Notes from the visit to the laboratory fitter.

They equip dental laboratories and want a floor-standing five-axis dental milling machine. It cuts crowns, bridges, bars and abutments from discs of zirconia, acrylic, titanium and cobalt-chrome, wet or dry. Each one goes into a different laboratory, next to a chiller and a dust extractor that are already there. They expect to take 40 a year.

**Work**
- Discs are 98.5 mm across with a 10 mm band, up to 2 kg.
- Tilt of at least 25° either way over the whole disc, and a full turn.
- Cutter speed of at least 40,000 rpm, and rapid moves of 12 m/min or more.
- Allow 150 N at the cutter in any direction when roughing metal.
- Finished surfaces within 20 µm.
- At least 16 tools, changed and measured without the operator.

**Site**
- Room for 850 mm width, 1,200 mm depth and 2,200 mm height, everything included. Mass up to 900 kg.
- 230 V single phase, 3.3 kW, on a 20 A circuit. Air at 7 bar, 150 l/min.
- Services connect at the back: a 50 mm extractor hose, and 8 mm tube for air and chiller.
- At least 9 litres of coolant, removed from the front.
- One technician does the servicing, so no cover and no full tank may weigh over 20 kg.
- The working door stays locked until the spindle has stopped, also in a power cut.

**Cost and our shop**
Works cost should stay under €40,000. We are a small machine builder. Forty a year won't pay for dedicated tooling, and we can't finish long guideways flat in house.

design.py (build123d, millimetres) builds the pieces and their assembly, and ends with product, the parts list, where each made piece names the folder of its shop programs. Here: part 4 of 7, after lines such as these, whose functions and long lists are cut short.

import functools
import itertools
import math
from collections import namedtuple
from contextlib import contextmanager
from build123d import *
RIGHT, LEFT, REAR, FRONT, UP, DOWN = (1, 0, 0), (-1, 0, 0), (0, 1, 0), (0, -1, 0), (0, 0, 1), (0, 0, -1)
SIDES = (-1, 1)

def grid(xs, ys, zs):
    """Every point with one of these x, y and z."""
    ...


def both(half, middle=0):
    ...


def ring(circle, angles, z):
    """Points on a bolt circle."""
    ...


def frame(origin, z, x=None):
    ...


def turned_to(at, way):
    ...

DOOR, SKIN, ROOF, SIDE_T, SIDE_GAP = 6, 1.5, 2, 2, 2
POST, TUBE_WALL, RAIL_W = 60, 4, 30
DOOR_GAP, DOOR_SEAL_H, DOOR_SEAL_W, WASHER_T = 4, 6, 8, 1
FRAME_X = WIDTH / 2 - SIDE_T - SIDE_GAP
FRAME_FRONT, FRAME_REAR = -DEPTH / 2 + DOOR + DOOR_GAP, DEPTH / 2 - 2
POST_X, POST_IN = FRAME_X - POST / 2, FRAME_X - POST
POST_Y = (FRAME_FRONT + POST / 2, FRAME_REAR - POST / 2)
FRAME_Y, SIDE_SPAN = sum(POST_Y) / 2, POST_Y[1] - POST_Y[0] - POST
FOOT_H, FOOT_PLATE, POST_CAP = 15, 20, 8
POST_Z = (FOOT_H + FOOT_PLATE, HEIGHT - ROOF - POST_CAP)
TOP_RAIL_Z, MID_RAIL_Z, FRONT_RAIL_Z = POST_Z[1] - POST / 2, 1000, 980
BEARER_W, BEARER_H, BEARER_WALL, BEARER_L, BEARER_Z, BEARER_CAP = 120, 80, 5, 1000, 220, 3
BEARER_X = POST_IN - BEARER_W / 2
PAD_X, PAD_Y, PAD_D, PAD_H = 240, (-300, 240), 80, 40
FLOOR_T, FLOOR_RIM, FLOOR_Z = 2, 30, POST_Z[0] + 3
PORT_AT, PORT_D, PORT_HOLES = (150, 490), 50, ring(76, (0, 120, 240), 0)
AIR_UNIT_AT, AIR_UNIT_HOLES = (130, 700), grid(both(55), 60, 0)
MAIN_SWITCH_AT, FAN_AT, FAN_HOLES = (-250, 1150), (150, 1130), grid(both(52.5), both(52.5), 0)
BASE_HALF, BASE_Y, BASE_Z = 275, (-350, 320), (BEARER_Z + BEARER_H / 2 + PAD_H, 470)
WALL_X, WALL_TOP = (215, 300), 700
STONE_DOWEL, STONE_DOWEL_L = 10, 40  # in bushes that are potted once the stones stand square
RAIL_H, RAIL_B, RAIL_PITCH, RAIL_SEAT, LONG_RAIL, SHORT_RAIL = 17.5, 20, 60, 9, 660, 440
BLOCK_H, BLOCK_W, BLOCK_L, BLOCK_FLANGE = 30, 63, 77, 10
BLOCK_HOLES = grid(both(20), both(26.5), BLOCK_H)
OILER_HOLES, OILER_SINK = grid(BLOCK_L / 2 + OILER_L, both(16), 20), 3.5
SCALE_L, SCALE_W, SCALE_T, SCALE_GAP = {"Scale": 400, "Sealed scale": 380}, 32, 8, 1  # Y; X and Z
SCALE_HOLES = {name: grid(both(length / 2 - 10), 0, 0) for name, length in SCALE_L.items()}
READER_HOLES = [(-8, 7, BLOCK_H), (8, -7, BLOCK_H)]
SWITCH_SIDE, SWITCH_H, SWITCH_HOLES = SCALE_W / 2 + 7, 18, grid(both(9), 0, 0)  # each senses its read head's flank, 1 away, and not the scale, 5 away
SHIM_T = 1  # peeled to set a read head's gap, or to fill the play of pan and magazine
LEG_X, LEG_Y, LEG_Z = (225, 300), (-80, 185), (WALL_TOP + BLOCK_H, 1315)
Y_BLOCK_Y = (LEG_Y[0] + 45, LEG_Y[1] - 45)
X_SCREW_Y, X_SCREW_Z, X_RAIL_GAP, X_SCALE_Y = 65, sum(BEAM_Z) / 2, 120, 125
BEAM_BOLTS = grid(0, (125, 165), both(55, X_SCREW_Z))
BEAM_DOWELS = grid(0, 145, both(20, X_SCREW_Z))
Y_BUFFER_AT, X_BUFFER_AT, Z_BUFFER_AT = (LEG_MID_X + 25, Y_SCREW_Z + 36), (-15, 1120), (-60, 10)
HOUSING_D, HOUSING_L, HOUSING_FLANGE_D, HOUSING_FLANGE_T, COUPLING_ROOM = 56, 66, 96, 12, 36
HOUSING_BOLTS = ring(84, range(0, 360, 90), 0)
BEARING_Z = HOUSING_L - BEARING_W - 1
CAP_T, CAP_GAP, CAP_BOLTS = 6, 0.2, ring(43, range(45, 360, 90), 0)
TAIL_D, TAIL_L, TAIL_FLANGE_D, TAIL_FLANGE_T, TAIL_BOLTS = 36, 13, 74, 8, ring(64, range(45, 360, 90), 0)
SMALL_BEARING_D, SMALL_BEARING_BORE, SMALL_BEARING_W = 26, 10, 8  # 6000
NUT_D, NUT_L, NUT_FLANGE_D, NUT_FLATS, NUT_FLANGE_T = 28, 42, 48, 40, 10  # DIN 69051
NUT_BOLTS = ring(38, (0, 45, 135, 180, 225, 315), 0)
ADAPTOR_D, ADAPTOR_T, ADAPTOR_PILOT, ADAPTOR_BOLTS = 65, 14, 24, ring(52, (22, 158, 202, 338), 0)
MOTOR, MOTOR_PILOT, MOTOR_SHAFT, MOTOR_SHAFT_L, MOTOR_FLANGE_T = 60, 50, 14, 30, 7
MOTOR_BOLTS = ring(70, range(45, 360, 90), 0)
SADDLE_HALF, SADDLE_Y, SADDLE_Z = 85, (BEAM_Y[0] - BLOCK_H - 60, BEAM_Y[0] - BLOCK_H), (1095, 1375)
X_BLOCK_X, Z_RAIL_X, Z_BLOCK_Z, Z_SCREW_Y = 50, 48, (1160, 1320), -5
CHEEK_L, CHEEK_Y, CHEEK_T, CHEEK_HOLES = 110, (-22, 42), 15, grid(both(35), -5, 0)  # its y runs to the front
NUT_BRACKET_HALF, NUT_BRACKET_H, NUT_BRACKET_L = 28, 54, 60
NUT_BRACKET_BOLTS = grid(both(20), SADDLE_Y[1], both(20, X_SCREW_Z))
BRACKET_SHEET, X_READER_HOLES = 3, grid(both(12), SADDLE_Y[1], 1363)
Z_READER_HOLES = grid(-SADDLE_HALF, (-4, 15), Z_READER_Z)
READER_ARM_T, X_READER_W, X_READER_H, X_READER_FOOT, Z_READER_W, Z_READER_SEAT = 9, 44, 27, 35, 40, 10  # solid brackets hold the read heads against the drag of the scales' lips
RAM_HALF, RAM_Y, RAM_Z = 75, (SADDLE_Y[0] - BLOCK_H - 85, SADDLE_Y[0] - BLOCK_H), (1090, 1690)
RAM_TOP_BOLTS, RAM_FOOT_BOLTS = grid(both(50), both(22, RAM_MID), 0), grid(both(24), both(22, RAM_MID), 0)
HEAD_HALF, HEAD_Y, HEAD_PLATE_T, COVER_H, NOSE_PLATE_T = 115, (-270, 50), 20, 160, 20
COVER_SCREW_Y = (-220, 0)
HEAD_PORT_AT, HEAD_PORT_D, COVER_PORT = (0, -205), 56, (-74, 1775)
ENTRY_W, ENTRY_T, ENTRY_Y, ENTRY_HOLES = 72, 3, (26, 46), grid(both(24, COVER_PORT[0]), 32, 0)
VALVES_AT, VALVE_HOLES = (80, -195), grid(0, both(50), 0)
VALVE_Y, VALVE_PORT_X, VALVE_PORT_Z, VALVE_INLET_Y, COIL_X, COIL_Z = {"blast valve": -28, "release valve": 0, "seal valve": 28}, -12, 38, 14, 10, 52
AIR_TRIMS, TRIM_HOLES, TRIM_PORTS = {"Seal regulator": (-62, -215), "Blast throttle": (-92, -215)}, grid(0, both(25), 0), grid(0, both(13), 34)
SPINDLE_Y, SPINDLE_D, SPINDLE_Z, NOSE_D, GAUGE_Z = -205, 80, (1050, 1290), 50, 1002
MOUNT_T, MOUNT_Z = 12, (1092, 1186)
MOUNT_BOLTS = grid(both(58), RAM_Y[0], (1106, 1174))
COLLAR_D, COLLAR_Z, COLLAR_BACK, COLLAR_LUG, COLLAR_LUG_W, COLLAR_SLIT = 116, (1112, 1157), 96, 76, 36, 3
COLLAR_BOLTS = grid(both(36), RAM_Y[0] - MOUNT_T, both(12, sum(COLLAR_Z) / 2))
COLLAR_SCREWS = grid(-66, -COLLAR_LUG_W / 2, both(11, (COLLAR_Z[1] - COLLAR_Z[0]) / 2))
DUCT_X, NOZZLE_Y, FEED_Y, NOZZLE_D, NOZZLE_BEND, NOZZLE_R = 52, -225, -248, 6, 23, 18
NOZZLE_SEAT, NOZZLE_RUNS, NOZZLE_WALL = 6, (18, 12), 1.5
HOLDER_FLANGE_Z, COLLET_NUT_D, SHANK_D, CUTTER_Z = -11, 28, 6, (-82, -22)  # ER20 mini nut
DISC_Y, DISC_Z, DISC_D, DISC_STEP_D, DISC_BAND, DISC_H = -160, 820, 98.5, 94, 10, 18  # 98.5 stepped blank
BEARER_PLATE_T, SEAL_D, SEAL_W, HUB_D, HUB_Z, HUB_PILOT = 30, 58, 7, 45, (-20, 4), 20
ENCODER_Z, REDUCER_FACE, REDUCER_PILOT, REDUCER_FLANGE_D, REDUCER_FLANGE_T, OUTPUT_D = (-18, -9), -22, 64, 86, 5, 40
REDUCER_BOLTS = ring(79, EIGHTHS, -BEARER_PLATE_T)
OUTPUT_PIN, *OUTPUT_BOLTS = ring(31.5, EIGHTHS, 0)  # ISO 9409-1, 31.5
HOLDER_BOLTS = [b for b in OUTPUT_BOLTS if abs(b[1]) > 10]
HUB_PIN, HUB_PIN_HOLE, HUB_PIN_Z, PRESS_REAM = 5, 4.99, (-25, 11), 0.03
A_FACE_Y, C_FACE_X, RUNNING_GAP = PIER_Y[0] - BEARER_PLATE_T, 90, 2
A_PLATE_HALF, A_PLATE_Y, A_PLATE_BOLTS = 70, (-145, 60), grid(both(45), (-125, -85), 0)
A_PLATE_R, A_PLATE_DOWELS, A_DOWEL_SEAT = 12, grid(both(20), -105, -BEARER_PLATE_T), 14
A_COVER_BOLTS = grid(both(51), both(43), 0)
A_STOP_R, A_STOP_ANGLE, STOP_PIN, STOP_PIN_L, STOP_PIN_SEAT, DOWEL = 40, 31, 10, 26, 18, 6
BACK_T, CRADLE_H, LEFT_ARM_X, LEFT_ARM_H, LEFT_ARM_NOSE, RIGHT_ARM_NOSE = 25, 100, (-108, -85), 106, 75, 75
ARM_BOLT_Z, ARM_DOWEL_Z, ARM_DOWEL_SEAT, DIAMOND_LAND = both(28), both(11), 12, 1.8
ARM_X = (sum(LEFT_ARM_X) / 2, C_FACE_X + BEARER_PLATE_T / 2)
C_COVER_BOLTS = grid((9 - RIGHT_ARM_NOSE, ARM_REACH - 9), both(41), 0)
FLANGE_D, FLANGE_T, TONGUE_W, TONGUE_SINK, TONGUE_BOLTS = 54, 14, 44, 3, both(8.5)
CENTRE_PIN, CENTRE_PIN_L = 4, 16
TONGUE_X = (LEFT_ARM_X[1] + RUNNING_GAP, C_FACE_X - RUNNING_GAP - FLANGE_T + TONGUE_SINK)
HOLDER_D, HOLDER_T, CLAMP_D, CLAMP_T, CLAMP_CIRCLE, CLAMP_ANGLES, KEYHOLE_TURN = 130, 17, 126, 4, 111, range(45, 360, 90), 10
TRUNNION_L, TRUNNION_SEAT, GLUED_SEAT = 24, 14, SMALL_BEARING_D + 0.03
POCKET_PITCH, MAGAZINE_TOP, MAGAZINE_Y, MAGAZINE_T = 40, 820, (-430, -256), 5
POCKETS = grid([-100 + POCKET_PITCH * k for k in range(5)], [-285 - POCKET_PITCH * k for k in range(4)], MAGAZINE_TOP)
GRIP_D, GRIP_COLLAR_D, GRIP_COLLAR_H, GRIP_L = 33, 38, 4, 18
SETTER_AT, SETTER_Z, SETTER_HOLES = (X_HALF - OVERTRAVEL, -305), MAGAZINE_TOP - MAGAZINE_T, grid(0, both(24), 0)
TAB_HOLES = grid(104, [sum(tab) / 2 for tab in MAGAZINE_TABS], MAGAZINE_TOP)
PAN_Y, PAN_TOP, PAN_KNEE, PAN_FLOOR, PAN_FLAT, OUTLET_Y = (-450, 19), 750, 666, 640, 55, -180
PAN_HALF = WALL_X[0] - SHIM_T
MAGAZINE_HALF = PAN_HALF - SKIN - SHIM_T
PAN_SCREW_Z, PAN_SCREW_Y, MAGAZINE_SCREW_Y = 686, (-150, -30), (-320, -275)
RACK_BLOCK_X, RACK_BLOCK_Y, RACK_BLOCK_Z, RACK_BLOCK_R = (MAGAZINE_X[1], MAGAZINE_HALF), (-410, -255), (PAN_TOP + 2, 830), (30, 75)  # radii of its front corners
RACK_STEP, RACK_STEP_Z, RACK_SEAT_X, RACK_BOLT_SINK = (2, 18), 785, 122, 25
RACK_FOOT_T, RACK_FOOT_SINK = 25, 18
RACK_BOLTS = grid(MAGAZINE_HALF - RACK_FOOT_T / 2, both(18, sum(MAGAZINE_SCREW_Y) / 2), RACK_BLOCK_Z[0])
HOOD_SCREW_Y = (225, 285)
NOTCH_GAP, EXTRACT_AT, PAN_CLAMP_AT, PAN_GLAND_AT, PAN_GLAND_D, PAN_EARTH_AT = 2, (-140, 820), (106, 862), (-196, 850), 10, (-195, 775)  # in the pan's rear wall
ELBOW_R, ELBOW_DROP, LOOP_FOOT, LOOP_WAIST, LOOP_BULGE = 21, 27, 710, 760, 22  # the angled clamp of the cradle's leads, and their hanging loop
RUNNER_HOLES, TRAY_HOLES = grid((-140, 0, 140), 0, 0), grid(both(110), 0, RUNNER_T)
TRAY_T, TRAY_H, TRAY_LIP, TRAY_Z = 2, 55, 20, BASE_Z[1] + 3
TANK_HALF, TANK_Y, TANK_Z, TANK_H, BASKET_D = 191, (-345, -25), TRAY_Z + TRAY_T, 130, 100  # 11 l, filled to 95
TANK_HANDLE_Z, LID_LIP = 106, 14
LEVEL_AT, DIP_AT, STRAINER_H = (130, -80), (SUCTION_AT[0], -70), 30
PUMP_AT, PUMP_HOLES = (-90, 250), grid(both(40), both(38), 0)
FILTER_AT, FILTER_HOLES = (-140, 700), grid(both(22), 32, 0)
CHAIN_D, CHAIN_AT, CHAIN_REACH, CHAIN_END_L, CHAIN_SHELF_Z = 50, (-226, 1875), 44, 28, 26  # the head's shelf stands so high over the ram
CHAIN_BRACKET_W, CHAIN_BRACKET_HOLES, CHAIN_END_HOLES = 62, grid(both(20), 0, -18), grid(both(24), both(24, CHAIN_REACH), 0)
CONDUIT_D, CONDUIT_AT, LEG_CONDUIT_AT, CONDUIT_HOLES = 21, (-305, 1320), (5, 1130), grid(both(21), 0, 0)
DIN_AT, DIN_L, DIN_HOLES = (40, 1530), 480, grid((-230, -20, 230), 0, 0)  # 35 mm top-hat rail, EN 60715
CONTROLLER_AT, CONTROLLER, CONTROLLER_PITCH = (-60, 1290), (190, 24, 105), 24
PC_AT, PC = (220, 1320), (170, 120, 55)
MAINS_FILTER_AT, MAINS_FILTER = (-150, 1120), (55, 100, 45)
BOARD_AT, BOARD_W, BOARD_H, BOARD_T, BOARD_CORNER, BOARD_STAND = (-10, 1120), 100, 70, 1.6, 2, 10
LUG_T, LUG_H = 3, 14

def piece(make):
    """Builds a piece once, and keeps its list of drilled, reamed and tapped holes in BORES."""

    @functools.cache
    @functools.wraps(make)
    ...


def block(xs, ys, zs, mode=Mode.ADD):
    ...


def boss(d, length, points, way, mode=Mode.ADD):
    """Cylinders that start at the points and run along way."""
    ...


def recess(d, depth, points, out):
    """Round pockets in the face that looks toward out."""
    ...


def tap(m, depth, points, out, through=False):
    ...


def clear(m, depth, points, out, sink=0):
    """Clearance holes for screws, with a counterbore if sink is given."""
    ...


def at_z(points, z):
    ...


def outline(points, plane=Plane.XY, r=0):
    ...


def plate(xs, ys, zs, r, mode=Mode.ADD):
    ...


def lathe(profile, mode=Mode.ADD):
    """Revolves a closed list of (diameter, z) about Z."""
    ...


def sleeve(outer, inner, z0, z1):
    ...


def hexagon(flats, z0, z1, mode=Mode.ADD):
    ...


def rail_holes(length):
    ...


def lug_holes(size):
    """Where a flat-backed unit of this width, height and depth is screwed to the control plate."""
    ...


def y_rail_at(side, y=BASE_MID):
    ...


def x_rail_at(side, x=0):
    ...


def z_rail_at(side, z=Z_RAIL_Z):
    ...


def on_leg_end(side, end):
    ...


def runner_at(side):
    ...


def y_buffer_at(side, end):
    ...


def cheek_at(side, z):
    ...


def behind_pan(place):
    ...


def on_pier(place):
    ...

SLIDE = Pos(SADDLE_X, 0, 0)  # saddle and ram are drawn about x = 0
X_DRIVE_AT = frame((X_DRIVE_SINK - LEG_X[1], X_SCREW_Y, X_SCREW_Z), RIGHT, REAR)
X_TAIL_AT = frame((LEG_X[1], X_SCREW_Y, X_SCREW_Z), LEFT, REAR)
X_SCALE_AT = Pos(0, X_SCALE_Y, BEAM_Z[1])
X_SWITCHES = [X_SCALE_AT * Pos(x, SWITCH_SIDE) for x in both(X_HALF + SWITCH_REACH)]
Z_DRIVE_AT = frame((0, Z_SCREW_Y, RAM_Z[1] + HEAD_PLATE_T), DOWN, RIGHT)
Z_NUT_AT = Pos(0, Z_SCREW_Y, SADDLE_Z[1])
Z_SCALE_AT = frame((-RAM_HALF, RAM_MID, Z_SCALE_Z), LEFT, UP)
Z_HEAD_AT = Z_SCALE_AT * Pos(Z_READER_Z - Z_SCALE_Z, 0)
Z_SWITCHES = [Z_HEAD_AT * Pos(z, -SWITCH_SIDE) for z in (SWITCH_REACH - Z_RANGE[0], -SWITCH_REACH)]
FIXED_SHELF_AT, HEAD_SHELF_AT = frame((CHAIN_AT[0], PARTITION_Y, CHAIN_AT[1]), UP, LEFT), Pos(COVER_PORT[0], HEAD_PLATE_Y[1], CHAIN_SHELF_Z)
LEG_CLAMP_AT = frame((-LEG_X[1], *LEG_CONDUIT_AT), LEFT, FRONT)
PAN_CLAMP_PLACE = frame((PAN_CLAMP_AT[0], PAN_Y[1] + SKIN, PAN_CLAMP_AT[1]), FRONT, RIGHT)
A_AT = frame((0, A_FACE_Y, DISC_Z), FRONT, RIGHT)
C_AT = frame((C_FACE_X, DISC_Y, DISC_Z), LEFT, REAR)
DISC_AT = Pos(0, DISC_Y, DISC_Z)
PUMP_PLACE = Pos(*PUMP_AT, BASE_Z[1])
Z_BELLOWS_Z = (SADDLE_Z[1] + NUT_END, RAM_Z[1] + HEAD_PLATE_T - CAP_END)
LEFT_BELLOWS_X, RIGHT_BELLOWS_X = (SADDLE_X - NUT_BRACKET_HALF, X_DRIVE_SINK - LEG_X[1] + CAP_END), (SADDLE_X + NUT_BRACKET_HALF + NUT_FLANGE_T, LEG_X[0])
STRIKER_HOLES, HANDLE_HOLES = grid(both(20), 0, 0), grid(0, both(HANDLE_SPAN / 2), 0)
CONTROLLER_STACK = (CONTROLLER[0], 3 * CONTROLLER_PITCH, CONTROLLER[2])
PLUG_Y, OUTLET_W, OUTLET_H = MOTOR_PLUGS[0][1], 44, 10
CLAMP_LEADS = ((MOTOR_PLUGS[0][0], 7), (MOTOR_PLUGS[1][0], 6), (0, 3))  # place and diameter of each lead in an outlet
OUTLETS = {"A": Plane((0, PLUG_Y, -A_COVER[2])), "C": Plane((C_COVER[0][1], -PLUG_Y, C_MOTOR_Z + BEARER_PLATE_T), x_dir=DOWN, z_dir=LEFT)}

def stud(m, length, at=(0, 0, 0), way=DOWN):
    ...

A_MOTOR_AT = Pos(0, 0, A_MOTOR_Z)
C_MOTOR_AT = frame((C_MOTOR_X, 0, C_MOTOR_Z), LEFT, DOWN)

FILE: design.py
@piece
def make_hose_flange(tapped):
    with BuildPart() as p:
        lathe([(PORT_D - 4, 0), (90, 0), (90, 5), (PORT_D, 5), (PORT_D, 30), (PORT_D - 4, 30)])
        if tapped:
            tap(4, 5, PORT_HOLES, DOWN, True)
        else:
            clear(4, 5, PORT_HOLES, DOWN)
    return p.part


@piece
def make_fan():
    with BuildPart() as p:
        plate(both(60), both(60), (0, 25), 6)
        recess(114, 25, [(0, 0, 25)], UP)
        boss(44, 24, [(0, 0, 0)], UP)
        block(both(58), both(3), (0, 3))
        with Locations((0, 0, 14)):
            with PolarLocations(37, 7):
                Box(36, 26, 1.5, rotation=(35, 0, 0))
        tap(4, 10, FAN_HOLES, DOWN)
    return p.part


# ---- Air and coolant
@piece
def make_air_unit():
    with BuildPart() as p:
        block(both(65), (30, 70), (0, 52))
        boss(38, 95, grid(both(30), 30, 28), FRONT)
        boss(32, 45, [(-30, 70, 28)], REAR)
        boss(40, 14, [(-30, 50, 52)], UP)
        block((15, 45), (70, 105), (13, 43))
        tap(4, 10, AIR_UNIT_HOLES, DOWN)
    return p.part


@piece
def make_valve_bank():
    with BuildPart() as p:
        block(both(22), both(57), (0, 4))
        block(both(22), both(42), (4, 24))
        for y in VALVE_Y.values():
            block(both(12, COIL_X), both(9, y), (24, COIL_Z))
        boss(11, VALVE_PORT_Z - 24, grid(VALVE_PORT_X, [VALVE_INLET_Y, *VALVE_Y.values()], 24), UP)
        clear(4, 4, at_z(VALVE_HOLES, 4), UP)
    return p.part


@piece
def make_air_trim(knob):
    """A miniature regulator or throttle, whose locked knob stands so high."""
    with BuildPart() as p:
        block(both(10), both(30), (0, 4))
        block(both(10), both(18), (4, 26))
        boss(14, knob - 26, [(0, 0, 26)], UP)
        boss(9, TRIM_PORTS[0][2] - 26, at_z(TRIM_PORTS, 26), UP)
        clear(4, 4, at_z(TRIM_HOLES, 4), UP)
    return p.part


@piece
def make_pump():
    with BuildPart() as p:
        plate(both(50), both(46), (0, 4), 6)
        block(both(28), both(20), (4, 20))
        boss(64, 115, [(-75, 0, 46)], RIGHT)
        block((40, 80), both(30), (16, 76))
        boss(16, 92, [(62, -46, 46)], REAR)
        clear(5, 4, at_z(PUMP_HOLES, 4), UP)
    return p.part


@piece
def make_filter():
    with BuildPart() as p:
        block(both(32), (-15, 42), (0, 4))
        block(both(40), both(15), (4, 76))
        boss(66, 130, [(0, -15, 40)], FRONT)
        clear(5, 4, at_z(FILTER_HOLES, 4), UP)
    return p.part


@piece
def make_basket():
    with BuildPart() as p:
        lathe([(0, -70), (BASKET_D - 20, -70), (BASKET_D, 0), (BASKET_D + 14, 0), (BASKET_D + 14, 1), (BASKET_D - 2, 1), (BASKET_D - 22, -69), (0, -69)])
    return p.part


@piece
def make_strainer():
    with BuildPart() as p:
        lathe([(0, 0), (36, 0), (36, 14), (12, 18), (8, 18), (8, STRAINER_H), (0, STRAINER_H)])
    return p.part


@piece
def make_cable_clamp(wall):
    """Sits in a wall's outlet, whose outer face is z = 0, and grips the motor's and the encoder's leads."""
    with BuildPart() as p:
        plate(both(OUTLET_W / 2 + 0.5), both(OUTLET_H / 2 + 0.5), (0, wall), 4.5)
        for z in (-3, wall):
            plate(both(OUTLET_W / 2 + 2), both(OUTLET_H / 2 + 2), (z, z + 3), 6)
        for x, d in CLAMP_LEADS:
            recess(d, wall + 6, [(x, 0, -3)], DOWN)
    return p.part


@piece
def make_angled_clamp():
    """Sits in the pan's rear wall, whose outer face is z = 0, and turns the cradle's leads down, so that only their loop flexes."""
    out = SKIN + ELBOW_R
    with BuildPart() as p:
        plate(both(OUTLET_W / 2 + 2), both(OUTLET_H / 2 + 2), (-3, 0), 6)
        plate(both(OUTLET_W / 2 + 0.5), both(OUTLET_H / 2 + 0.5), (0, SKIN), 4.5)
        plate(both(OUTLET_W / 2 + 2), (-ELBOW_DROP, OUTLET_H / 2 + 2), (SKIN, out + 5), 6)
        for x, d in CLAMP_LEADS:
            with BuildLine() as path:
                FilletPolyline((x, 0, -3), (x, 0, out), (x, -ELBOW_DROP, out), radius=min(ELBOW_R, 5 * d))
            with BuildSketch(Plane((x, 0, -3))):
                Circle(d / 2)
            sweep(path=path.line, mode=Mode.SUBTRACT)
    return p.part


# ---- Control gear, each on its back at z = 0
def lugged_case(size):
    w, h, d = size
    block(both(w / 2), both(h / 2 + LUG_H), (0, LUG_T))
    block(both(w / 2), both(h / 2), (0, d))
    clear(4, LUG_T, at_z(lug_holes(size), LUG_T), UP)


def drive_plugs(size):
    """Supply, command, feedback and motor plugs on a drive's face."""
    return [(0, y, size[2] + 10) for y in (55, 20, -15, -55)]


@piece
def make_drive(size):
    w, h, d = size
    with BuildPart() as p:
        lugged_case(size)
        for k in range(6):
            block((-w / 2, 6 - w / 2), both(h / 2), both(2, 12 + 10 * k), Mode.SUBTRACT)
        for x, y, z in drive_plugs(size):
            block(both(9, x), both(13, y), (d, z))
    return p.part


CONTROLLER_PLUGS = (-60, -20, 20, 60)


@piece
def make_controller():
    """The motion controller, with its two input and output modules stacked on it."""
    w, h, d = CONTROLLER_STACK
    with BuildPart() as p:
        lugged_case(CONTROLLER_STACK)
        for y in both(CONTROLLER_PITCH / 2):
            block(both(w / 2), both(0.5, y), (d - 2, d), Mode.SUBTRACT)
        for x, y, _ in grid(CONTROLLER_PLUGS, (-CONTROLLER_PITCH, 0, CONTROLLER_PITCH), 0):
            block(both(17, x), both(6, y), (d, d + 10))
    return p.part


@piece
def make_pc():
    w, h, d = PC
    with BuildPart() as p:
        lugged_case(PC)
        for k in range(-7, 8):
            block(both(3, 11 * k), both(h / 2), (d - 10, d), Mode.SUBTRACT)
    return p.part


@piece
def make_mains_filter():
    with BuildPart() as p:
        lugged_case(MAINS_FILTER)
        for y in both(35):
            block(both(18), both(8, y), (MAINS_FILTER[2], MAINS_FILTER[2] + 10))
    return p.part


@piece
def make_din_rail():
    half = [(13.5, 0), (13.5, 6.5), (17.5, 6.5), (17.5, 7.5), (12.5, 7.5), (12.5, 1)]
    with BuildPart() as p:
        extrude(outline(half + [(-y, z) for y, z in half[::-1]], Plane.YZ), DIN_L / 2, both=True)
        clear(4, 1, at_z(DIN_HOLES, 1), UP)
    return p.part


@piece
def make_din_unit(w, h, d):
    with BuildPart() as p:
        block(both(w / 2), both(h / 2), (4, d - 14))
        block(both(w / 2), both(min(h / 2 - 12, 24)), (d - 14, d))
        block(both(w / 2), both(17.5), (6.5, 7.5), Mode.SUBTRACT)
        block(both(w / 2), both(16.9), (4, 6.5), Mode.SUBTRACT)
    return p.part


@piece
def make_spacer():
    with BuildPart() as p:
        hexagon(5.5, 0, BOARD_STAND)
        stud(3, 5)
        tap(3, 6, [(0, 0, BOARD_STAND)], UP)
    return p.part


# ---- Standard parts
SOCKET_HEAD = {3: (5.5, 2.5), 4: (7, 3), 5: (8.5, 4), 6: (10, 5), 8: (13, 6), 10: (16, 8), 12: (18, 10)}
BUTTON_HEAD = {3: (5.7, 1.65, 2), 4: (7.6, 2.2, 2.5), 5: (9.5, 2.75, 3), 6: (10.5, 3.3, 4)}


def shank(m, length):
    return [(0, -length), (m - 1, -length), (m, 0.5 - length), (m, 0)]


@piece
def make_screw(m, length):
    head, key = SOCKET_HEAD[m]
    with BuildPart() as p:
        lathe([*shank(m, length), (head, 0), (head, 0.9 * m), (head - 0.2 * m, m), (0, m)])
        hexagon(key, 0.45 * m, m, Mode.SUBTRACT)
    return p.part


@piece
def make_button_screw(m, length):
    head, height, key = BUTTON_HEAD[m]
    with BuildPart() as p:
        lathe([*shank(m, length), (head, 0), (head, 0.15 * height), (0.85 * head, 0.6 * height), (0.55 * head, height), (0, height)])
        hexagon(key, 0.4 * height, height, Mode.SUBTRACT)
    return p.part


@piece
def make_plug():
    with BuildPart() as p:
        lathe([*shank(8, 6), (0, 0)])
        hexagon(4, -3, 0, Mode.SUBTRACT)
    return p.part


@piece
def make_nut(m):
    flats, height = {4: (7, 3.2), 5: (8, 4.7)}[m]
    with BuildPart() as p:
        hexagon(flats, 0, height)
        recess(m, height, [(0, 0, 0)], DOWN)
    return p.part


@piece
def make_clinch_nut():
    with BuildPart() as p:
        lathe([(4, -0.9), (5.4, -0.9), (5.4, 0), (7.9, 0), (7.9, 2), (4, 2)])
    return p.part


@piece
def make_insert():
    with BuildPart() as p:
        lathe(sleeve(5, 4, -8, 0))
    return p.part


@piece
def make_pin(d, length):
    with BuildPart() as p:
        lathe([(0, 0), (d - 1.2, 0), (d, 0.6), (d, length - 0.6), (d - 1.2, length), (0, length)])
    return p.part


@piece
def make_diamond_pin():
    """Its head keeps two lands, so that it only clocks the arm."""
    r, land, z = DOWEL / 2, DIAMOND_LAND / 2, 30 - ARM_DOWEL_SEAT
    with BuildPart() as p:
        add(make_pin(DOWEL, 30))
        for s in SIDES:
            relief = [(r, s * land), (r, s * r), (-r, s * r), (-r, s * land), (0, s * (r - 0.6))]
            extrude(outline(relief, Plane.XY.offset(z)), ARM_DOWEL_SEAT, dir=UP, mode=Mode.SUBTRACT)
    return p.part


# ---- Where each copy stands, what it moves with, and the order in which it goes in
PLACES, BODIES, JOINS, SLINGS, NAMED, _steps = {}, {"frame": []}, [], [], {}, [[]]
HOME = Location()


def copy(name, at, body):
    PLACES.setdefault(name, []).append(at)
    BODIES.setdefault(body, []).append(f"{name}-{len(PLACES[name])}")
    return BODIES[body][-1]


def step(copies, way, travel, **words):
    way = dict(path=way) if isinstance(way, list) else {"from": way, "travel": travel} if _steps[-1] else {}
    _steps[-1].append({"put": list(copies), **way, **words})
    return list(copies)


def put(name, at, way=UP, travel=30, body="frame", **words):
    return step([copy(name, at, body)], way, travel, **words)[0]


def put_all(name, places, way, travel, body="frame"):
    return step([copy(name, at, body) for at in places], way, travel)


def put_unit(parts, way, travel):
    """The fixed and the moving part of one bought unit."""
    return step([copy(*part) for part in parts], way, travel)


def screws(size, at, points, out, body="frame", lift=0, kind="Screw", then=()):
    """Screws whose heads bear lift above the points; then: their further way out."""
    places = [at * frame(Vector(p) + Vector(out) * lift, out) for p in points]
    way, travel = turned_to(at, out), float(size.split("x")[1]) + 2
    return put_all(f"{kind} {size}", places, [[v * travel for v in way], *then] if then else way, travel, body)


def buttons(size, at, points, out, body="frame", lift=0, then=()):
    return screws(size, at, points, out, body, lift, "Button screw", then)


def washers(name, at, points, out, body="frame", lift=0):
    put_all(name, [at * frame(Vector(p) + Vector(out) * lift, out) for p in points], turned_to(at, out), 8, body)


def on_plastic(size, at, points, out, body, lift):
    """Screws with large washers."""
    washers("Large washer M4", at, points, out, body, lift)
    buttons(size, at, points, out, body, lift + WASHER_T)


def earth_stud(at, sheet):
    """A screw through masked sheet; its wires' ring lugs lie under the washer and aren't drawn"""
    buttons("M5x12" if sheet > 2 else "M5x10", at, [(0, 0, 0)], DOWN, lift=sheet)
    washers("Washer M5", at, [(0, 0, 0)], UP)
    put("Nut M5", at * Pos(0, 0, WASHER_T), turned_to(at, UP), 10)


def join(how, first, *others):
    JOINS.extend([first, other, how] for other in others)


@contextmanager
def bench(name, way, travel=0, **words):
    """A group that is built aside, and then goes in as one."""
    _steps.append([])
    yield
    steps = _steps.pop()
    _steps[-1].append({"group": name, "steps": steps})
    step(["@" + name], way, travel, **words)


def fit_panel_part(name, at, d, sheet, reach, body="frame"):
    part = put(name, at, turned_to(at, UP), reach, body)
    put(f"Panel nut M{d}", at * Pos(0, 0, -sheet - 4), turned_to(at, DOWN), reach, body)
    return part


def build_frame():
    # MIG welds
    posts = {}
    with bench("frame", UP):
        floor = put("Floor", Pos(0, FRAME_Y, FLOOR_Z))
        for s, k in itertools.product(SIDES, (0, 1)):
            at = Pos(s * POST_X, POST_Y[k], 0)
            posts[s, k] = put("Rear post" if k else "Left post" if s < 0 else "Right post", at, (s, 0, 0), 80)
            join("weld", posts[s, k], floor, put("Foot plate", at * Pos(0, 0, FOOT_H), DOWN), put("Post cap", at * Pos(0, 0, POST_Z[1])))
        bearers = []
        for s in SIDES:
            turn = Rot(0, 0, 90 - 90 * s)
            sill = put("Sill", Pos(s * POST_X, FRAME_Y, BEARER_Z) * turn, (s, 0, 0), 80)
            bearers.append(put("Bearer", Pos(s * BEARER_X, 0, BEARER_Z), UP, 100))
            caps = [put("Bearer cap", frame((s * BEARER_X, e * BEARER_L / 2, BEARER_Z), (0, e, 0), RIGHT), (0, e, 0)) for e in SIDES]
            join("weld", bearers[-1], posts[s, 0], posts[s, 1], sill, *caps)
            for rail in [sill] + put_all("Side rail", [Pos(s * (FRAME_X - RAIL_W / 2), FRAME_Y, z) * turn for z in (MID_RAIL_Z, TOP_RAIL_Z)], (s, 0, 0), 60):
                join("weld", rail, posts[s, 0], posts[s, 1])
        for y in PAD_Y:
            join("weld", put("Cross bearer", Pos(0, y, BEARER_Z), UP, 100), *bearers)
        front, rear = FRAME_FRONT + RAIL_W / 2, FRAME_REAR - RAIL_W / 2
        for name, k, y, z in (("Door rail", 0, front, TOP_RAIL_Z), ("Cross rail", 0, front, FRONT_RAIL_Z), ("Cross rail", 1, rear, TOP_RAIL_Z), ("Cross rail", 1, rear, MID_RAIL_Z)):
            join("weld", put(name, Pos(0, y, z), REAR if k else FRONT, 60), posts[-1, k], posts[1, k])
        put_all("Levelling foot", [Pos(p) for p in grid(both(POST_X), POST_Y, 0)], DOWN, 50)
    pads = put_all("Damping pad", [Pos(p) for p in grid(both(PAD_X), PAD_Y, BASE_Z[0] - PAD_H)], UP, 25)
    for k, pad in enumerate(pads):
        join("rests", pad, bearers[k // 2])
    return pads


def fit_rail(at, length, body):
    out = turned_to(at, UP)
    rail = put("Long rail" if length == LONG_RAIL else "Short rail", at, out, 30, body)
    screws("M5x20", at, rail_holes(length), UP, body, RAIL_SEAT)
    join("press", rail, *put_all("Rail cap", [at * Pos(h) for h in at_z(rail_holes(length), RAIL_H)], out, 6, body))


def fit_blocks(places, body):
    """They are tightened on a master rail, at the stone works' measured gauge."""
    for at in places:
        put("Guide block", at, turned_to(at, DOWN), 30, body)
        screws("M5x20", at, BLOCK_HOLES, DOWN, body, BLOCK_FLANGE)


def fit_scale(name, at, switches, body):
    put(name, at, turned_to(at, UP), 20, body)
    screws("M4x12", at, SCALE_HOLES[name], UP, body, SCALE_T - 4.5)
    for switch_at in switches:
        put("Limit switch", switch_at, turned_to(at, UP), 20, body)
        screws("M3x16", switch_at, SWITCH_HOLES, UP, body, SWITCH_H - 8)


def fit_dowels(points, way, body="frame"):
    put_all("Stone dowel", [frame(Vector(q) - Vector(way) * STONE_DOWEL_L / 2, way) for q in points], way, 25, body)


def fit_shims(name, points, side, travel):
    """Slotted shims, from the points inward; they drop in from above."""
    return put_all(name, [frame(q, (-side, 0, 0), (0, -side, 0)) for q in points], UP, travel)


def fit_chain_end(at, body):
    put("Chain bracket", at, turned_to(at, REAR), 20, body)
    buttons("M4x10" if body == "ram" else "M4x8", at, CHAIN_BRACKET_HOLES, REAR, body, BRACKET_SHEET)
    put("Chain end", at, UP, CHAIN_END_L + 4, body)
    buttons("M4x8", at, CHAIN_END_HOLES, UP, body, 4)


def fit_clamp(name, at, holes, size, body="frame"):
    put(name, at, turned_to(at, UP), 20, body)
    buttons(size, at, holes, UP, body, 4)


def fit_adaptor(at, body):
    put("Nut adaptor", at, turned_to(at, UP), 20, body)
    screws("M5x20", at, ADAPTOR_BOLTS, UP, body, ADAPTOR_T - 6)


def fit_screw(axis, piece_name, at, nut_at, nut_body, way, travel, seat=UP):
    screw, nut = put_unit([(f"{piece_name} screw", at, f"{axis} screw"), (f"{piece_name} nut", nut_at, nut_body)], way, travel)
    screws("M5x20", nut_at, NUT_BOLTS, seat, nut_body, NUT_FLANGE_T if seat == UP else 0)
    NAMED[axis] = dict(screw=screw, nut=nut, at=at)


def fit_cartridge(axis, body):
    """The fixed bearing of a screw: the cap clamps its outer rings, the lock nut its inner rings."""
    at, rotor = NAMED[axis]["at"], f"{axis} screw"
    inward, outward = turned_to(at, UP), turned_to(at, DOWN)
    with bench(f"{axis} cartridge", outward, 100):
        put("Drive housing", at, body=body)
        seat = at * Pos(0, 0, BEARING_Z)
        put_unit([("Thrust bearing outer", seat, body), ("Thrust bearing inner", seat, rotor)], inward, 30)
        NAMED[axis]["cap"] = put("Bearing cap", at * Pos(0, 0, HOUSING_L + CAP_GAP), inward, 20, body)
        screws("M3x12", at, CAP_BOLTS, UP, body, HOUSING_L + CAP_GAP + CAP_T)
    screws("M6x25", at, HOUSING_BOLTS, DOWN, body, HOUSING_FLANGE_T)
    put("Lock nut", at * Pos(0, 0, BEARING_Z - 8), outward, 70, rotor)


def fit_motor(axis, kind, body):
    at, rotor_body = NAMED[axis]["at"], f"{axis} screw"
    seat = at * Pos(0, 0, -HOUSING_FLANGE_T)
    with bench(f"{axis} motor", turned_to(at, DOWN), 80):
        stator, rotor = put_unit([(kind, seat, body), (f"{kind} rotor", seat, rotor_body)], UP, 0)
        coupling = put("Coupling", at, turned_to(at, UP), 30, rotor_body)
    screws("M4x16", seat, MOTOR_BOLTS, DOWN, body, MOTOR_FLANGE_T)
    join("clamp", coupling, rotor, NAMED[axis]["screw"])
    NAMED[axis].update(motor=[stator, rotor], motor_at=seat)


def small_bearing(at, way, body, shaft_body, seat):
    """A 6000-2RS, sealed on both sides"""
    outer, inner = put_unit([("Bearing outer", at, body), ("Bearing inner", at, shaft_body)], way, 20)
    join("press", seat, outer)
    return inner


def fit_tail(axis, at, body):
    with bench(f"{axis} tail", turned_to(at, DOWN), 40):
        housing = put("Tail housing", at, body=body)
        inner = small_bearing(at * Pos(0, 0, TAIL_L - SMALL_BEARING_W), turned_to(at, UP), body, f"{axis} screw", housing)
    NAMED[axis]["tail"] = housing
    join("press", inner, NAMED[axis]["screw"])  # a close sliding fit, 1 off the shoulder, so that the screw can grow
    screws("M5x20", at, TAIL_BOLTS, DOWN, body, TAIL_FLANGE_T)


def fasten_bellows(bellows, bodies, *seats):
    """Self-adhesive hook-and-loop rings hold both cuffs"""
    join("glue", bellows, *seats)
    SLINGS.append([bellows, *bodies])

def fit_tool(at, body):
    holder = put("Tool holder", at, body=body)
    join("clamp", holder, put("Cutter", at, DOWN, 40, body))
    return holder


def build_saddle():
    with bench("saddle", RIGHT, 480):
        put("Granite saddle", SLIDE, body="saddle")
        for s, x in itertools.product(SIDES, both(X_BLOCK_X)):
            at = SLIDE * x_rail_at(s, x)
            end = at * Rot(0, 0, 180 * (x < 0))
            put("X block", at, REAR, 30, "saddle")
            screws("M5x20", at, BLOCK_HOLES, DOWN, "saddle", BLOCK_FLANGE)
            put("Block oiler", end, REAR, 30, "saddle")
            screws("M3x16", end, OILER_HOLES, RIGHT, "saddle", -OILER_SINK)
        for s, z in itertools.product(SIDES, Z_BLOCK_Z):
            fit_blocks([SLIDE * z_rail_at(s, z)], "saddle")
            NAMED["cheek", s, z] = put("Saddle cheek", SLIDE * cheek_at(s, z), (s, 0, 0), 20, "saddle")
            screws("M6x20", SLIDE * cheek_at(s, z), CHEEK_HOLES, UP, "saddle", CHEEK_T - 6.5)
        with bench("X nut", REAR, 60):
            face = SLIDE * frame((NUT_BRACKET_HALF, X_SCREW_Y, X_SCREW_Z), RIGHT, DOWN)
            NAMED["nut bracket"] = put("Nut bracket", face, body="saddle")
            fit_screw("X", "X", X_DRIVE_AT, face * Pos(0, 0, NUT_FLANGE_T) * Rot(0, 180, 0), "saddle", RIGHT, 400, DOWN)
        screws("M6x65", SLIDE, NUT_BRACKET_BOLTS, FRONT, "saddle", SADDLE_Y[1] - SADDLE_Y[0] - 6.5)
        fit_adaptor(SLIDE * Z_NUT_AT, "saddle")
        NAMED["Z low"] = put("Stub buffer", SLIDE * Pos(*Z_BUFFER_AT, SADDLE_Z[1]), UP, 15, "saddle")


def build_head():
    with bench("ram", UP, 320):
        put("Granite ram", SLIDE, body="ram")
        for s in SIDES:
            fit_rail(SLIDE * z_rail_at(s), SHORT_RAIL, "ram")
        fit_scale("Sealed scale", SLIDE * Z_SCALE_AT, [SLIDE * at for at in Z_SWITCHES], "ram")
    fit_screw("Z", "Z", SLIDE * Z_DRIVE_AT, SLIDE * Z_NUT_AT * Pos(0, 0, ADAPTOR_T), "saddle", UP, 40)
    gaiter = put("Z bellows", SLIDE * Pos(0, Z_SCREW_Y, Z_BELLOWS_Z[0]), UP, 260, "saddle")
    top = SLIDE * Pos(0, 0, RAM_Z[1])
    with bench("head plate", UP, 90):
        put("Head plate", top, body="ram")
        NAMED["Z high"] = put("Stop post", top * Pos(*Z_BUFFER_AT, 0), DOWN, 15, "ram")
        screws("M6x30", top, [(*Z_BUFFER_AT, 0)], UP, "ram", HEAD_PLATE_T)
    screws("M8x35", top, RAM_TOP_BOLTS, UP, "ram", HEAD_PLATE_T)
    fit_cartridge("Z", "ram")
    fit_motor("Z", "Brake servo", "ram")
    fasten_bellows(gaiter, ("saddle", "ram"), NAMED["Z"]["nut"], NAMED["Z"]["cap"])
    valves = top * Pos(*VALVES_AT, HEAD_PLATE_T)
    put("Valve bank", valves, body="ram")
    screws("M4x12", valves, VALVE_HOLES, UP, "ram", 4)
    for name, place in AIR_TRIMS.items():
        put(name, top * Pos(*place, HEAD_PLATE_T), body="ram")
        screws("M4x12", top * Pos(*place, HEAD_PLATE_T), TRIM_HOLES, UP, "ram", 4)
    with bench("cable entry", UP, 20):
        bracket = put("Entry bracket", top, body="ram")
        join("press", bracket, put("Head entry", SLIDE * frame((COVER_PORT[0], ENTRY_Y[1] - ENTRY_T, COVER_PORT[1]), REAR, LEFT), REAR, 12, "ram"))
    buttons("M4x10", top, ENTRY_HOLES, UP, "ram", HEAD_PLATE_T + ENTRY_T)
    fit_chain_end(top * HEAD_SHELF_AT, "ram")
    put("Head cover", top, UP, 170, "ram")
    for s in SIDES:
        buttons("M4x10", top, grid(s * HEAD_HALF, COVER_SCREW_Y, HEAD_PLATE_T / 2), (s, 0, 0), "ram")
    with bench("spindle collar", FRONT, 40):
        put("Spindle mount", SLIDE * frame((0, RAM_Y[0], 0), FRONT, RIGHT), body="ram")
        seat = SLIDE * Pos(0, SPINDLE_Y, COLLAR_Z[0])
        collar = put("Spindle collar", seat, FRONT, 20, "ram")
        screws("M6x20", SLIDE, COLLAR_BOLTS, REAR, "ram", MOUNT_T - 6.5)
    screws("M6x16", SLIDE, MOUNT_BOLTS, FRONT, "ram", MOUNT_T - 6.5)
    gauge = SLIDE * Pos(0, SPINDLE_Y, GAUGE_Z)
    NAMED["spindle"] = put_unit([("Spindle", gauge, "ram"), ("Spindle shaft", gauge, "spindle")], UP, 160)
    screws("M6x30", seat, COLLAR_SCREWS, FRONT, "ram", -1.5)
    join("clamp", collar, NAMED["spindle"][0])
    under = SLIDE * Pos(0, 0, RAM_Z[0])
    with bench("nose plate", DOWN, 110):
        nose = put("Nose plate", under, body="ram")
        put_all("Duct plug", [under * frame((x, HEAD_Y[0], -NOSE_PLATE_T / 2), FRONT) for x in both(DUCT_X)], FRONT, 10, "ram")  # in thread sealant
        put_all("Push fitting", [under * Pos(x, FEED_Y, 0) for x in both(DUCT_X)], UP, 10, "ram")
        aims = [under * frame((x, NOZZLE_Y, NOZZLE_SEAT - NOSE_PLATE_T), UP, (-x, SPINDLE_Y - NOZZLE_Y, 0)) for x in both(DUCT_X)]
        join("glue", nose, *put_all("Nozzle", aims, DOWN, 12, "ram"))  # aimed at the cutter, and set in retaining compound
        NAMED["Z top"] = put("Flat buffer", under * Pos(*Z_BUFFER_AT, 0), UP, 15, "ram")
    screws("M8x30", under, RAM_FOOT_BOLTS, DOWN, "ram", NOSE_PLATE_T - 8.5)
    with bench("tool", DOWN, 55):
        join("clamp", fit_tool(gauge, "spindle"), NAMED["spindle"][1])  # the spindle's spring drawbar holds the pull stud
    for name, at, size, holes, out, grip in (("X", SLIDE * X_SCALE_AT, "M5x45", X_READER_HOLES, REAR, X_READER_FOOT), ("Z", SLIDE * Z_HEAD_AT, "M5x20", Z_READER_HOLES, LEFT, Z_READER_SEAT)):
        with bench(f"{name} reader", turned_to(at, UP), 40):
            put(f"{name} reader bracket", at, body="saddle")
            put("Shim", at, turned_to(at, DOWN), 10, "saddle")
            put("Read head", at, turned_to(at, DOWN), 20, "saddle")
            screws("M3x16", at, READER_HOLES, UP, "saddle", READER_ARM_T + SHIM_T)
        screws(size, SLIDE, holes, out, "saddle", grip, then=[(-40, 0, 0), (0, -300, 0)] if name == "Z" else ())


def build_gantry():
    with bench("gantry", FRONT, 560):
        put("Granite beam", HOME, body="gantry")
        for s in SIDES:
            fit_rail(x_rail_at(s), SHORT_RAIL, "gantry")
        fit_scale("Sealed scale", X_SCALE_AT, X_SWITCHES, "gantry")
        build_saddle()
        left = put("Left X bellows", frame((LEFT_BELLOWS_X[0], X_SCREW_Y, X_SCREW_Z), LEFT), LEFT, 280, "gantry")
        right = put("Right X bellows", frame((RIGHT_BELLOWS_X[0], X_SCREW_Y, X_SCREW_Z), RIGHT), RIGHT, 200, "gantry")
        for s in SIDES:
            fit_dowels([(s * LEG_X[0], y, z) for _, y, z in BEAM_DOWELS], (s, 0, 0), "gantry")
            with bench(f"leg {s + 2}", (s, 0, 0), 100):
                put("Left leg" if s < 0 else "Right leg", HOME, body="gantry")
                fit_blocks([y_rail_at(s, y) for y in Y_BLOCK_Y], "gantry")
                fit_adaptor(on_leg_end(s, 0), "gantry")
                NAMED["X stop", s] = put("Stub buffer", frame((s * LEG_X[0], *X_BUFFER_AT), (-s, 0, 0)), (-s, 0, 0), 15, "gantry")
                for end, way in enumerate((FRONT, REAR)):
                    NAMED["Y stop", end] = put("Short buffer" if end else "Stub buffer", y_buffer_at(s, end), way, 15, "gantry")
            screws("M10x90", HOME, BEAM_BOLTS, (s, 0, 0), "gantry", LEG_X[1] - 11)
        fit_cartridge("X", "gantry")
        fit_tail("X", X_TAIL_AT, "gantry")
        fit_clamp("Conduit clamp", LEG_CLAMP_AT, CONDUIT_HOLES, "M4x12", "gantry")
        fasten_bellows(left, ("gantry", "saddle"), NAMED["nut bracket"], NAMED["X"]["cap"])
        fasten_bellows(right, ("gantry", "saddle"), NAMED["X"]["nut"], "Right leg-1")
        build_head()


def fit_rotary(axis, at, plate_name, motor_at, motor, body, load, bolts):
    """Hub and encoder are set on the reducer in the open, and go into the plate with it; the seal comes last, from the wet side."""
    wet, dry, rotor_body = turned_to(at, UP), turned_to(at, DOWN), f"{axis} rotor"
    seat = put(plate_name, at, body=body)
    with bench(f"{axis} gear", dry, 45):
        _, output, shaft = put_unit([(f"{axis} reducer", at, body), (f"{axis} reducer output", at, load), (f"{axis} reducer input", at * motor_at, rotor_body)], dry, 20)
        with bench(f"{axis} hub", wet, 15):  # its faces are wetted with flange sealant, and its screws with thread lock
            hub = put("Hub", at, body=load)
            join("press", hub, put("Hub pin", at * Pos(*OUTPUT_PIN[:2], HUB_PIN_Z[0]), wet, 40, load))
        stator, disc = put_unit([("Encoder stator", at * Pos(0, 0, REDUCER_FACE), body), ("Encoder ring", at * Pos(0, 0, ENCODER_Z[0]), load)], wet, 40)
        join("glue", disc, hub)  # retaining compound; its run-out is clocked before it cures
    join("glue", seat, stator)  # retaining compound
    screws("M4x16", at, REDUCER_BOLTS[1:-1] if axis == "C" else REDUCER_BOLTS, DOWN, body, REDUCER_FLANGE_T)  # the angle head covers two holes
    pair = put_unit([(motor, at * motor_at, body), (f"{motor} rotor", at * motor_at, rotor_body)], turned_to(at * motor_at, DOWN), 40)
    screws("M4x16", at * motor_at, MOTOR_BOLTS, DOWN, body, MOTOR_FLANGE_T)
    join("clamp", shaft, pair[1])
    back = at * Pos(0, 0, -BEARER_PLATE_T)
    with bench(f"{axis} cover", dry, 200):
        cover = put(f"{axis} cover", back, body=body)
        join("press", cover, *put_all("Insert", [back * Pos(b) for b in bolts], wet, 12, body))  # melted in with heat
        put(f"{axis} gasket", back, wet, 10, body)
        outlet = back * OUTLETS[axis].location
        put("Cable clamp", outlet, turned_to(outlet, DOWN), 12, body)
    screws("M4x30", at, bolts, UP, body, -6)
    join("press", seat, put("Lip seal", at * Pos(0, 0, -SEAL_W), wet, 25, body))
    NAMED[axis] = dict(motor=pair, motor_at=at * motor_at, gears=[shaft, output], plate=seat)


def build_cradle():
    with bench("A unit", [(0, -20, 0), (0, 0, 130)]):
        fit_rotary("A", A_AT, "A plate", A_MOTOR_AT, "Brake servo", "frame", "cradle", A_COVER_BOLTS)
        join("press", NAMED["A"]["plate"], *put_all("Dowel", [A_AT * Pos(q) * Pos(0, 0, A_DOWEL_SEAT - 30) for q in A_PLATE_DOWELS], REAR, 20))
    screws("M8x40", A_AT, A_PLATE_BOLTS, UP, lift=-8.5)
    fit_pan()
    back_at = A_AT * Pos(0, 0, RUNNING_GAP)
    with bench("cradle", [(0, -25, 0), (0, 0, 160)]):
        fit_rotary("C", C_AT, "Right arm", C_MOTOR_AT, "Small servo", "cradle", "holder", C_COVER_BOLTS)
        flange_at = C_AT * Pos(0, 0, RUNNING_GAP)
        with bench("disc holder", LEFT, 20):
            holder = put("Disc holder", DISC_AT, body="holder")
            join("press", holder, put("Centre pin", DISC_AT * frame((TONGUE_X[1] - CENTRE_PIN_L / 2, 0, 0), RIGHT), RIGHT, 12, "holder"))
            put("Holder flange", flange_at, RIGHT, 15, "holder")
            screws("M5x12", flange_at, grid(TONGUE_BOLTS, 0, HUB_Z[1] - RUNNING_GAP + 5.5), DOWN, "holder")
            pin = put("Trunnion", DISC_AT * frame((TONGUE_X[0] + TRUNNION_SEAT - 1, 0, 0), LEFT), LEFT, 20, "holder")
            arm_at = frame((LEFT_ARM_X[1], DISC_Y, DISC_Z), RIGHT, REAR)
            seat = arm_at * Pos(0, 0, -SMALL_BEARING_W)
            outer, inner = put_unit([("Bearing outer", seat, "cradle"), ("Bearing inner", seat, "holder")], LEFT, 20)
            join("press", pin, holder, inner)  # by a sleeve on the inner ring
        screws("M5x45", flange_at, HOLDER_BOLTS, UP, "holder", FLANGE_T)
        join("glue", put("Left arm", arm_at, LEFT, 20, "cradle"), outer)  # it slides on, in retaining compound
        put("Duct plug", frame((LEFT_ARM_X[0], DISC_Y, DISC_Z), LEFT), LEFT, 10, "cradle")
        back = put("Cradle back", back_at, REAR, 20, "cradle")
        for name, z in zip(("Dowel", "Diamond pin"), ARM_DOWEL_Z):
            join("press", back, *put_all(name, [back_at * Pos(x, z, BACK_T + ARM_DOWEL_SEAT - 30) for x in ARM_X], REAR, 40, "cradle"))
        screws("M8x35", back_at, grid(ARM_X, ARM_BOLT_Z, 8.5), DOWN, "cradle")
        join("press", back, put("Stop pin", back_at * Pos(0, -A_STOP_R, STOP_PIN_SEAT - STOP_PIN_L), REAR, 22, "cradle"))
    screws("M5x50", back_at, OUTPUT_BOLTS, UP, "cradle", BACK_T - 8, then=[(0, -7, 0), (0, 0, 120)])
    put("Blank", DISC_AT, UP, 25, "holder")
    put("Clamp ring", DISC_AT * Pos(0, 0, DISC_BAND / 2), UP, 15, "holder")
    screws("M4x12", DISC_AT, ring(CLAMP_CIRCLE, CLAMP_ANGLES, DISC_BAND / 2 + CLAMP_T), UP, "holder")


def fit_pump():
    put("Pump", PUMP_PLACE)
    screws("M5x12", PUMP_PLACE, PUMP_HOLES, UP, lift=4)
    put("Fine filter", on_pier(FILTER_AT), REAR)
    screws("M5x12", on_pier(FILTER_AT), FILTER_HOLES, UP, lift=4)


RUNNERS = ("left runner", "right runner")


def fit_tray():
    for s, name in zip(SIDES, RUNNERS):
        NAMED[name] = put_unit([("Runner outer", runner_at(s), "frame"), ("Runner middle", runner_at(s), name), ("Runner inner", runner_at(s), "tank")], (-s, 0, 0), 30)
        buttons("M4x10", runner_at(s), RUNNER_HOLES, UP, lift=2, then=[turned_to(runner_at(s), (0, 0, 20))])
    NAMED["tray"] = put("Tank tray", HOME, UP, 70, "tank")
    for s in SIDES:
        buttons("M4x6", runner_at(s), TRAY_HOLES, UP, "tank", TRAY_T)


def fit_pan():
    # TIG welds
    with bench("pan", FRONT, 520):
        pan, wall_at = put("Pan", HOME), frame((0, PAN_Y[1] + SKIN, 0), FRONT, RIGHT)
        front, wall = put("Pan front", frame((0, PAN_Y[0], 0), FRONT, RIGHT), FRONT), put("Pan rear", wall_at, REAR)
        join("weld", pan, front, wall)
        put("Wall hose flange", behind_pan(EXTRACT_AT), REAR)
        buttons("M4x6", behind_pan(EXTRACT_AT), PORT_HOLES, DOWN, lift=SKIN)
        join("press", "Wall hose flange-1", put("Port plug", behind_pan(EXTRACT_AT), FRONT, 20))
        join("press", wall, put("Pan clamp", PAN_CLAMP_PLACE, FRONT, 12))
        fit_panel_part("Pan gland", behind_pan(PAN_GLAND_AT), PAN_GLAND_D, SKIN, 25)
        earth_stud(behind_pan(PAN_EARTH_AT), SKIN)
    for s in SIDES:
        fit_shims("Slotted shim", grid(s * WALL_X[0], PAN_SCREW_Y + MAGAZINE_SCREW_Y, PAN_SCREW_Z), s, 30)
        buttons("M5x12", HOME, grid(s * PAN_HALF, PAN_SCREW_Y, PAN_SCREW_Z), (-s, 0, 0), lift=SKIN)
    join("glue", wall, put("Pan seal", wall_at, FRONT, 50))  # self-adhesive


def build_wet_side():
    with bench("magazine", UP, 240):
        put("Rack foot", HOME)
        put("Rack block", HOME)
        screws("M6x65", HOME, at_z(RACK_BOLTS, RACK_BLOCK_Z[1] - RACK_BOLT_SINK), UP)
        setter = Pos(*SETTER_AT, SETTER_Z)
        put("Tool setter", setter)
        screws("M4x12", setter, SETTER_HOLES, UP, lift=5)
        magazine = put("Magazine", HOME)
        screws("M4x12", HOME, TAB_HOLES, UP)
        grips = put_all("Tool grip", [Pos(p) for p in POCKETS], UP, 30)
        join("snap", magazine, *grips)
    for s in SIDES:
        fit_shims("Slotted shim", grid(s * (PAN_HALF - SKIN), MAGAZINE_SCREW_Y, PAN_SCREW_Z), s, 230)
    for y in reversed(MAGAZINE_SCREW_Y):
        way_out = [(0, MAGAZINE_Y[0] - y, 0), (0, 0, 250)]
        buttons("M5x20", HOME, [(-MAGAZINE_HALF, y, PAN_SCREW_Z)], RIGHT, lift=MAGAZINE_T, then=way_out)
        screws("M5x20", HOME, [(MAGAZINE_HALF, y, PAN_SCREW_Z)], LEFT, lift=RACK_FOOT_T - RACK_FOOT_SINK, then=[(-RACK_FOOT_SINK, 0, 0), *way_out])
    for k, (grip, pocket) in enumerate(zip(grips, POCKETS)):
        if pocket[1] == POCKETS[-1][1]:  # a starter set of five tools stands in the front row
            with bench(f"tool {k + 1}", UP, 85):
                join("snap", fit_tool(Pos(pocket) * Pos(0, 0, GRIP_COLLAR_H - HOLDER_FLANGE_Z), "frame"), grip)
    put("Hood", HOME, UP, 220)
    for s in SIDES:
        buttons("M5x12", HOME, grid(s * WALL_X[0], HOOD_SCREW_Y, PAN_SCREW_Z), (-s, 0, 0), lift=SKIN, then=[(0, 110, 0)])
    with bench("tank", [(0, 0, TRAY_LIP), (0, -360, 0)]):
        tank = put("Tank", Pos(0, 0, TANK_Z), body="tank")
        join("weld", tank, *[put("Tank end", frame((0, y, TANK_Z), FRONT, RIGHT), way, body="tank") for y, way in ((TANK_Y[0], FRONT), (TANK_Y[1] + SKIN, REAR))])
        for y, way in ((TANK_Y[0] - SKIN, FRONT), (TANK_Y[1] + SKIN, REAR)):
            at = frame((0, y, TANK_Z + TANK_HANDLE_Z), way, UP)
            put("Handle", at, way, 20, "tank")
            buttons("M5x10", at, HANDLE_HOLES, DOWN, "tank", SKIN)
        join("rests", put("Suction strainer", Pos(*DIP_AT, TANK_Z + SKIN), UP, TANK_H, "tank"), tank)
        rim = Pos(0, 0, TANK_Z + TANK_H)
        with bench("tank lid", UP, 110):
            lid = put("Tank lid", rim, body="tank")
            fit_panel_part("Level switch", rim * Pos(*LEVEL_AT, SKIN), 10, SKIN, 105, "tank")
        join("rests", lid, tank)
        join("rests", put("Filter basket", rim * Pos(0, OUTLET_Y, SKIN), UP, 80, "tank"), lid)
    join("rests", tank, NAMED["tray"])


Y_AXES = {-1: "Y left", 1: "Y right"}
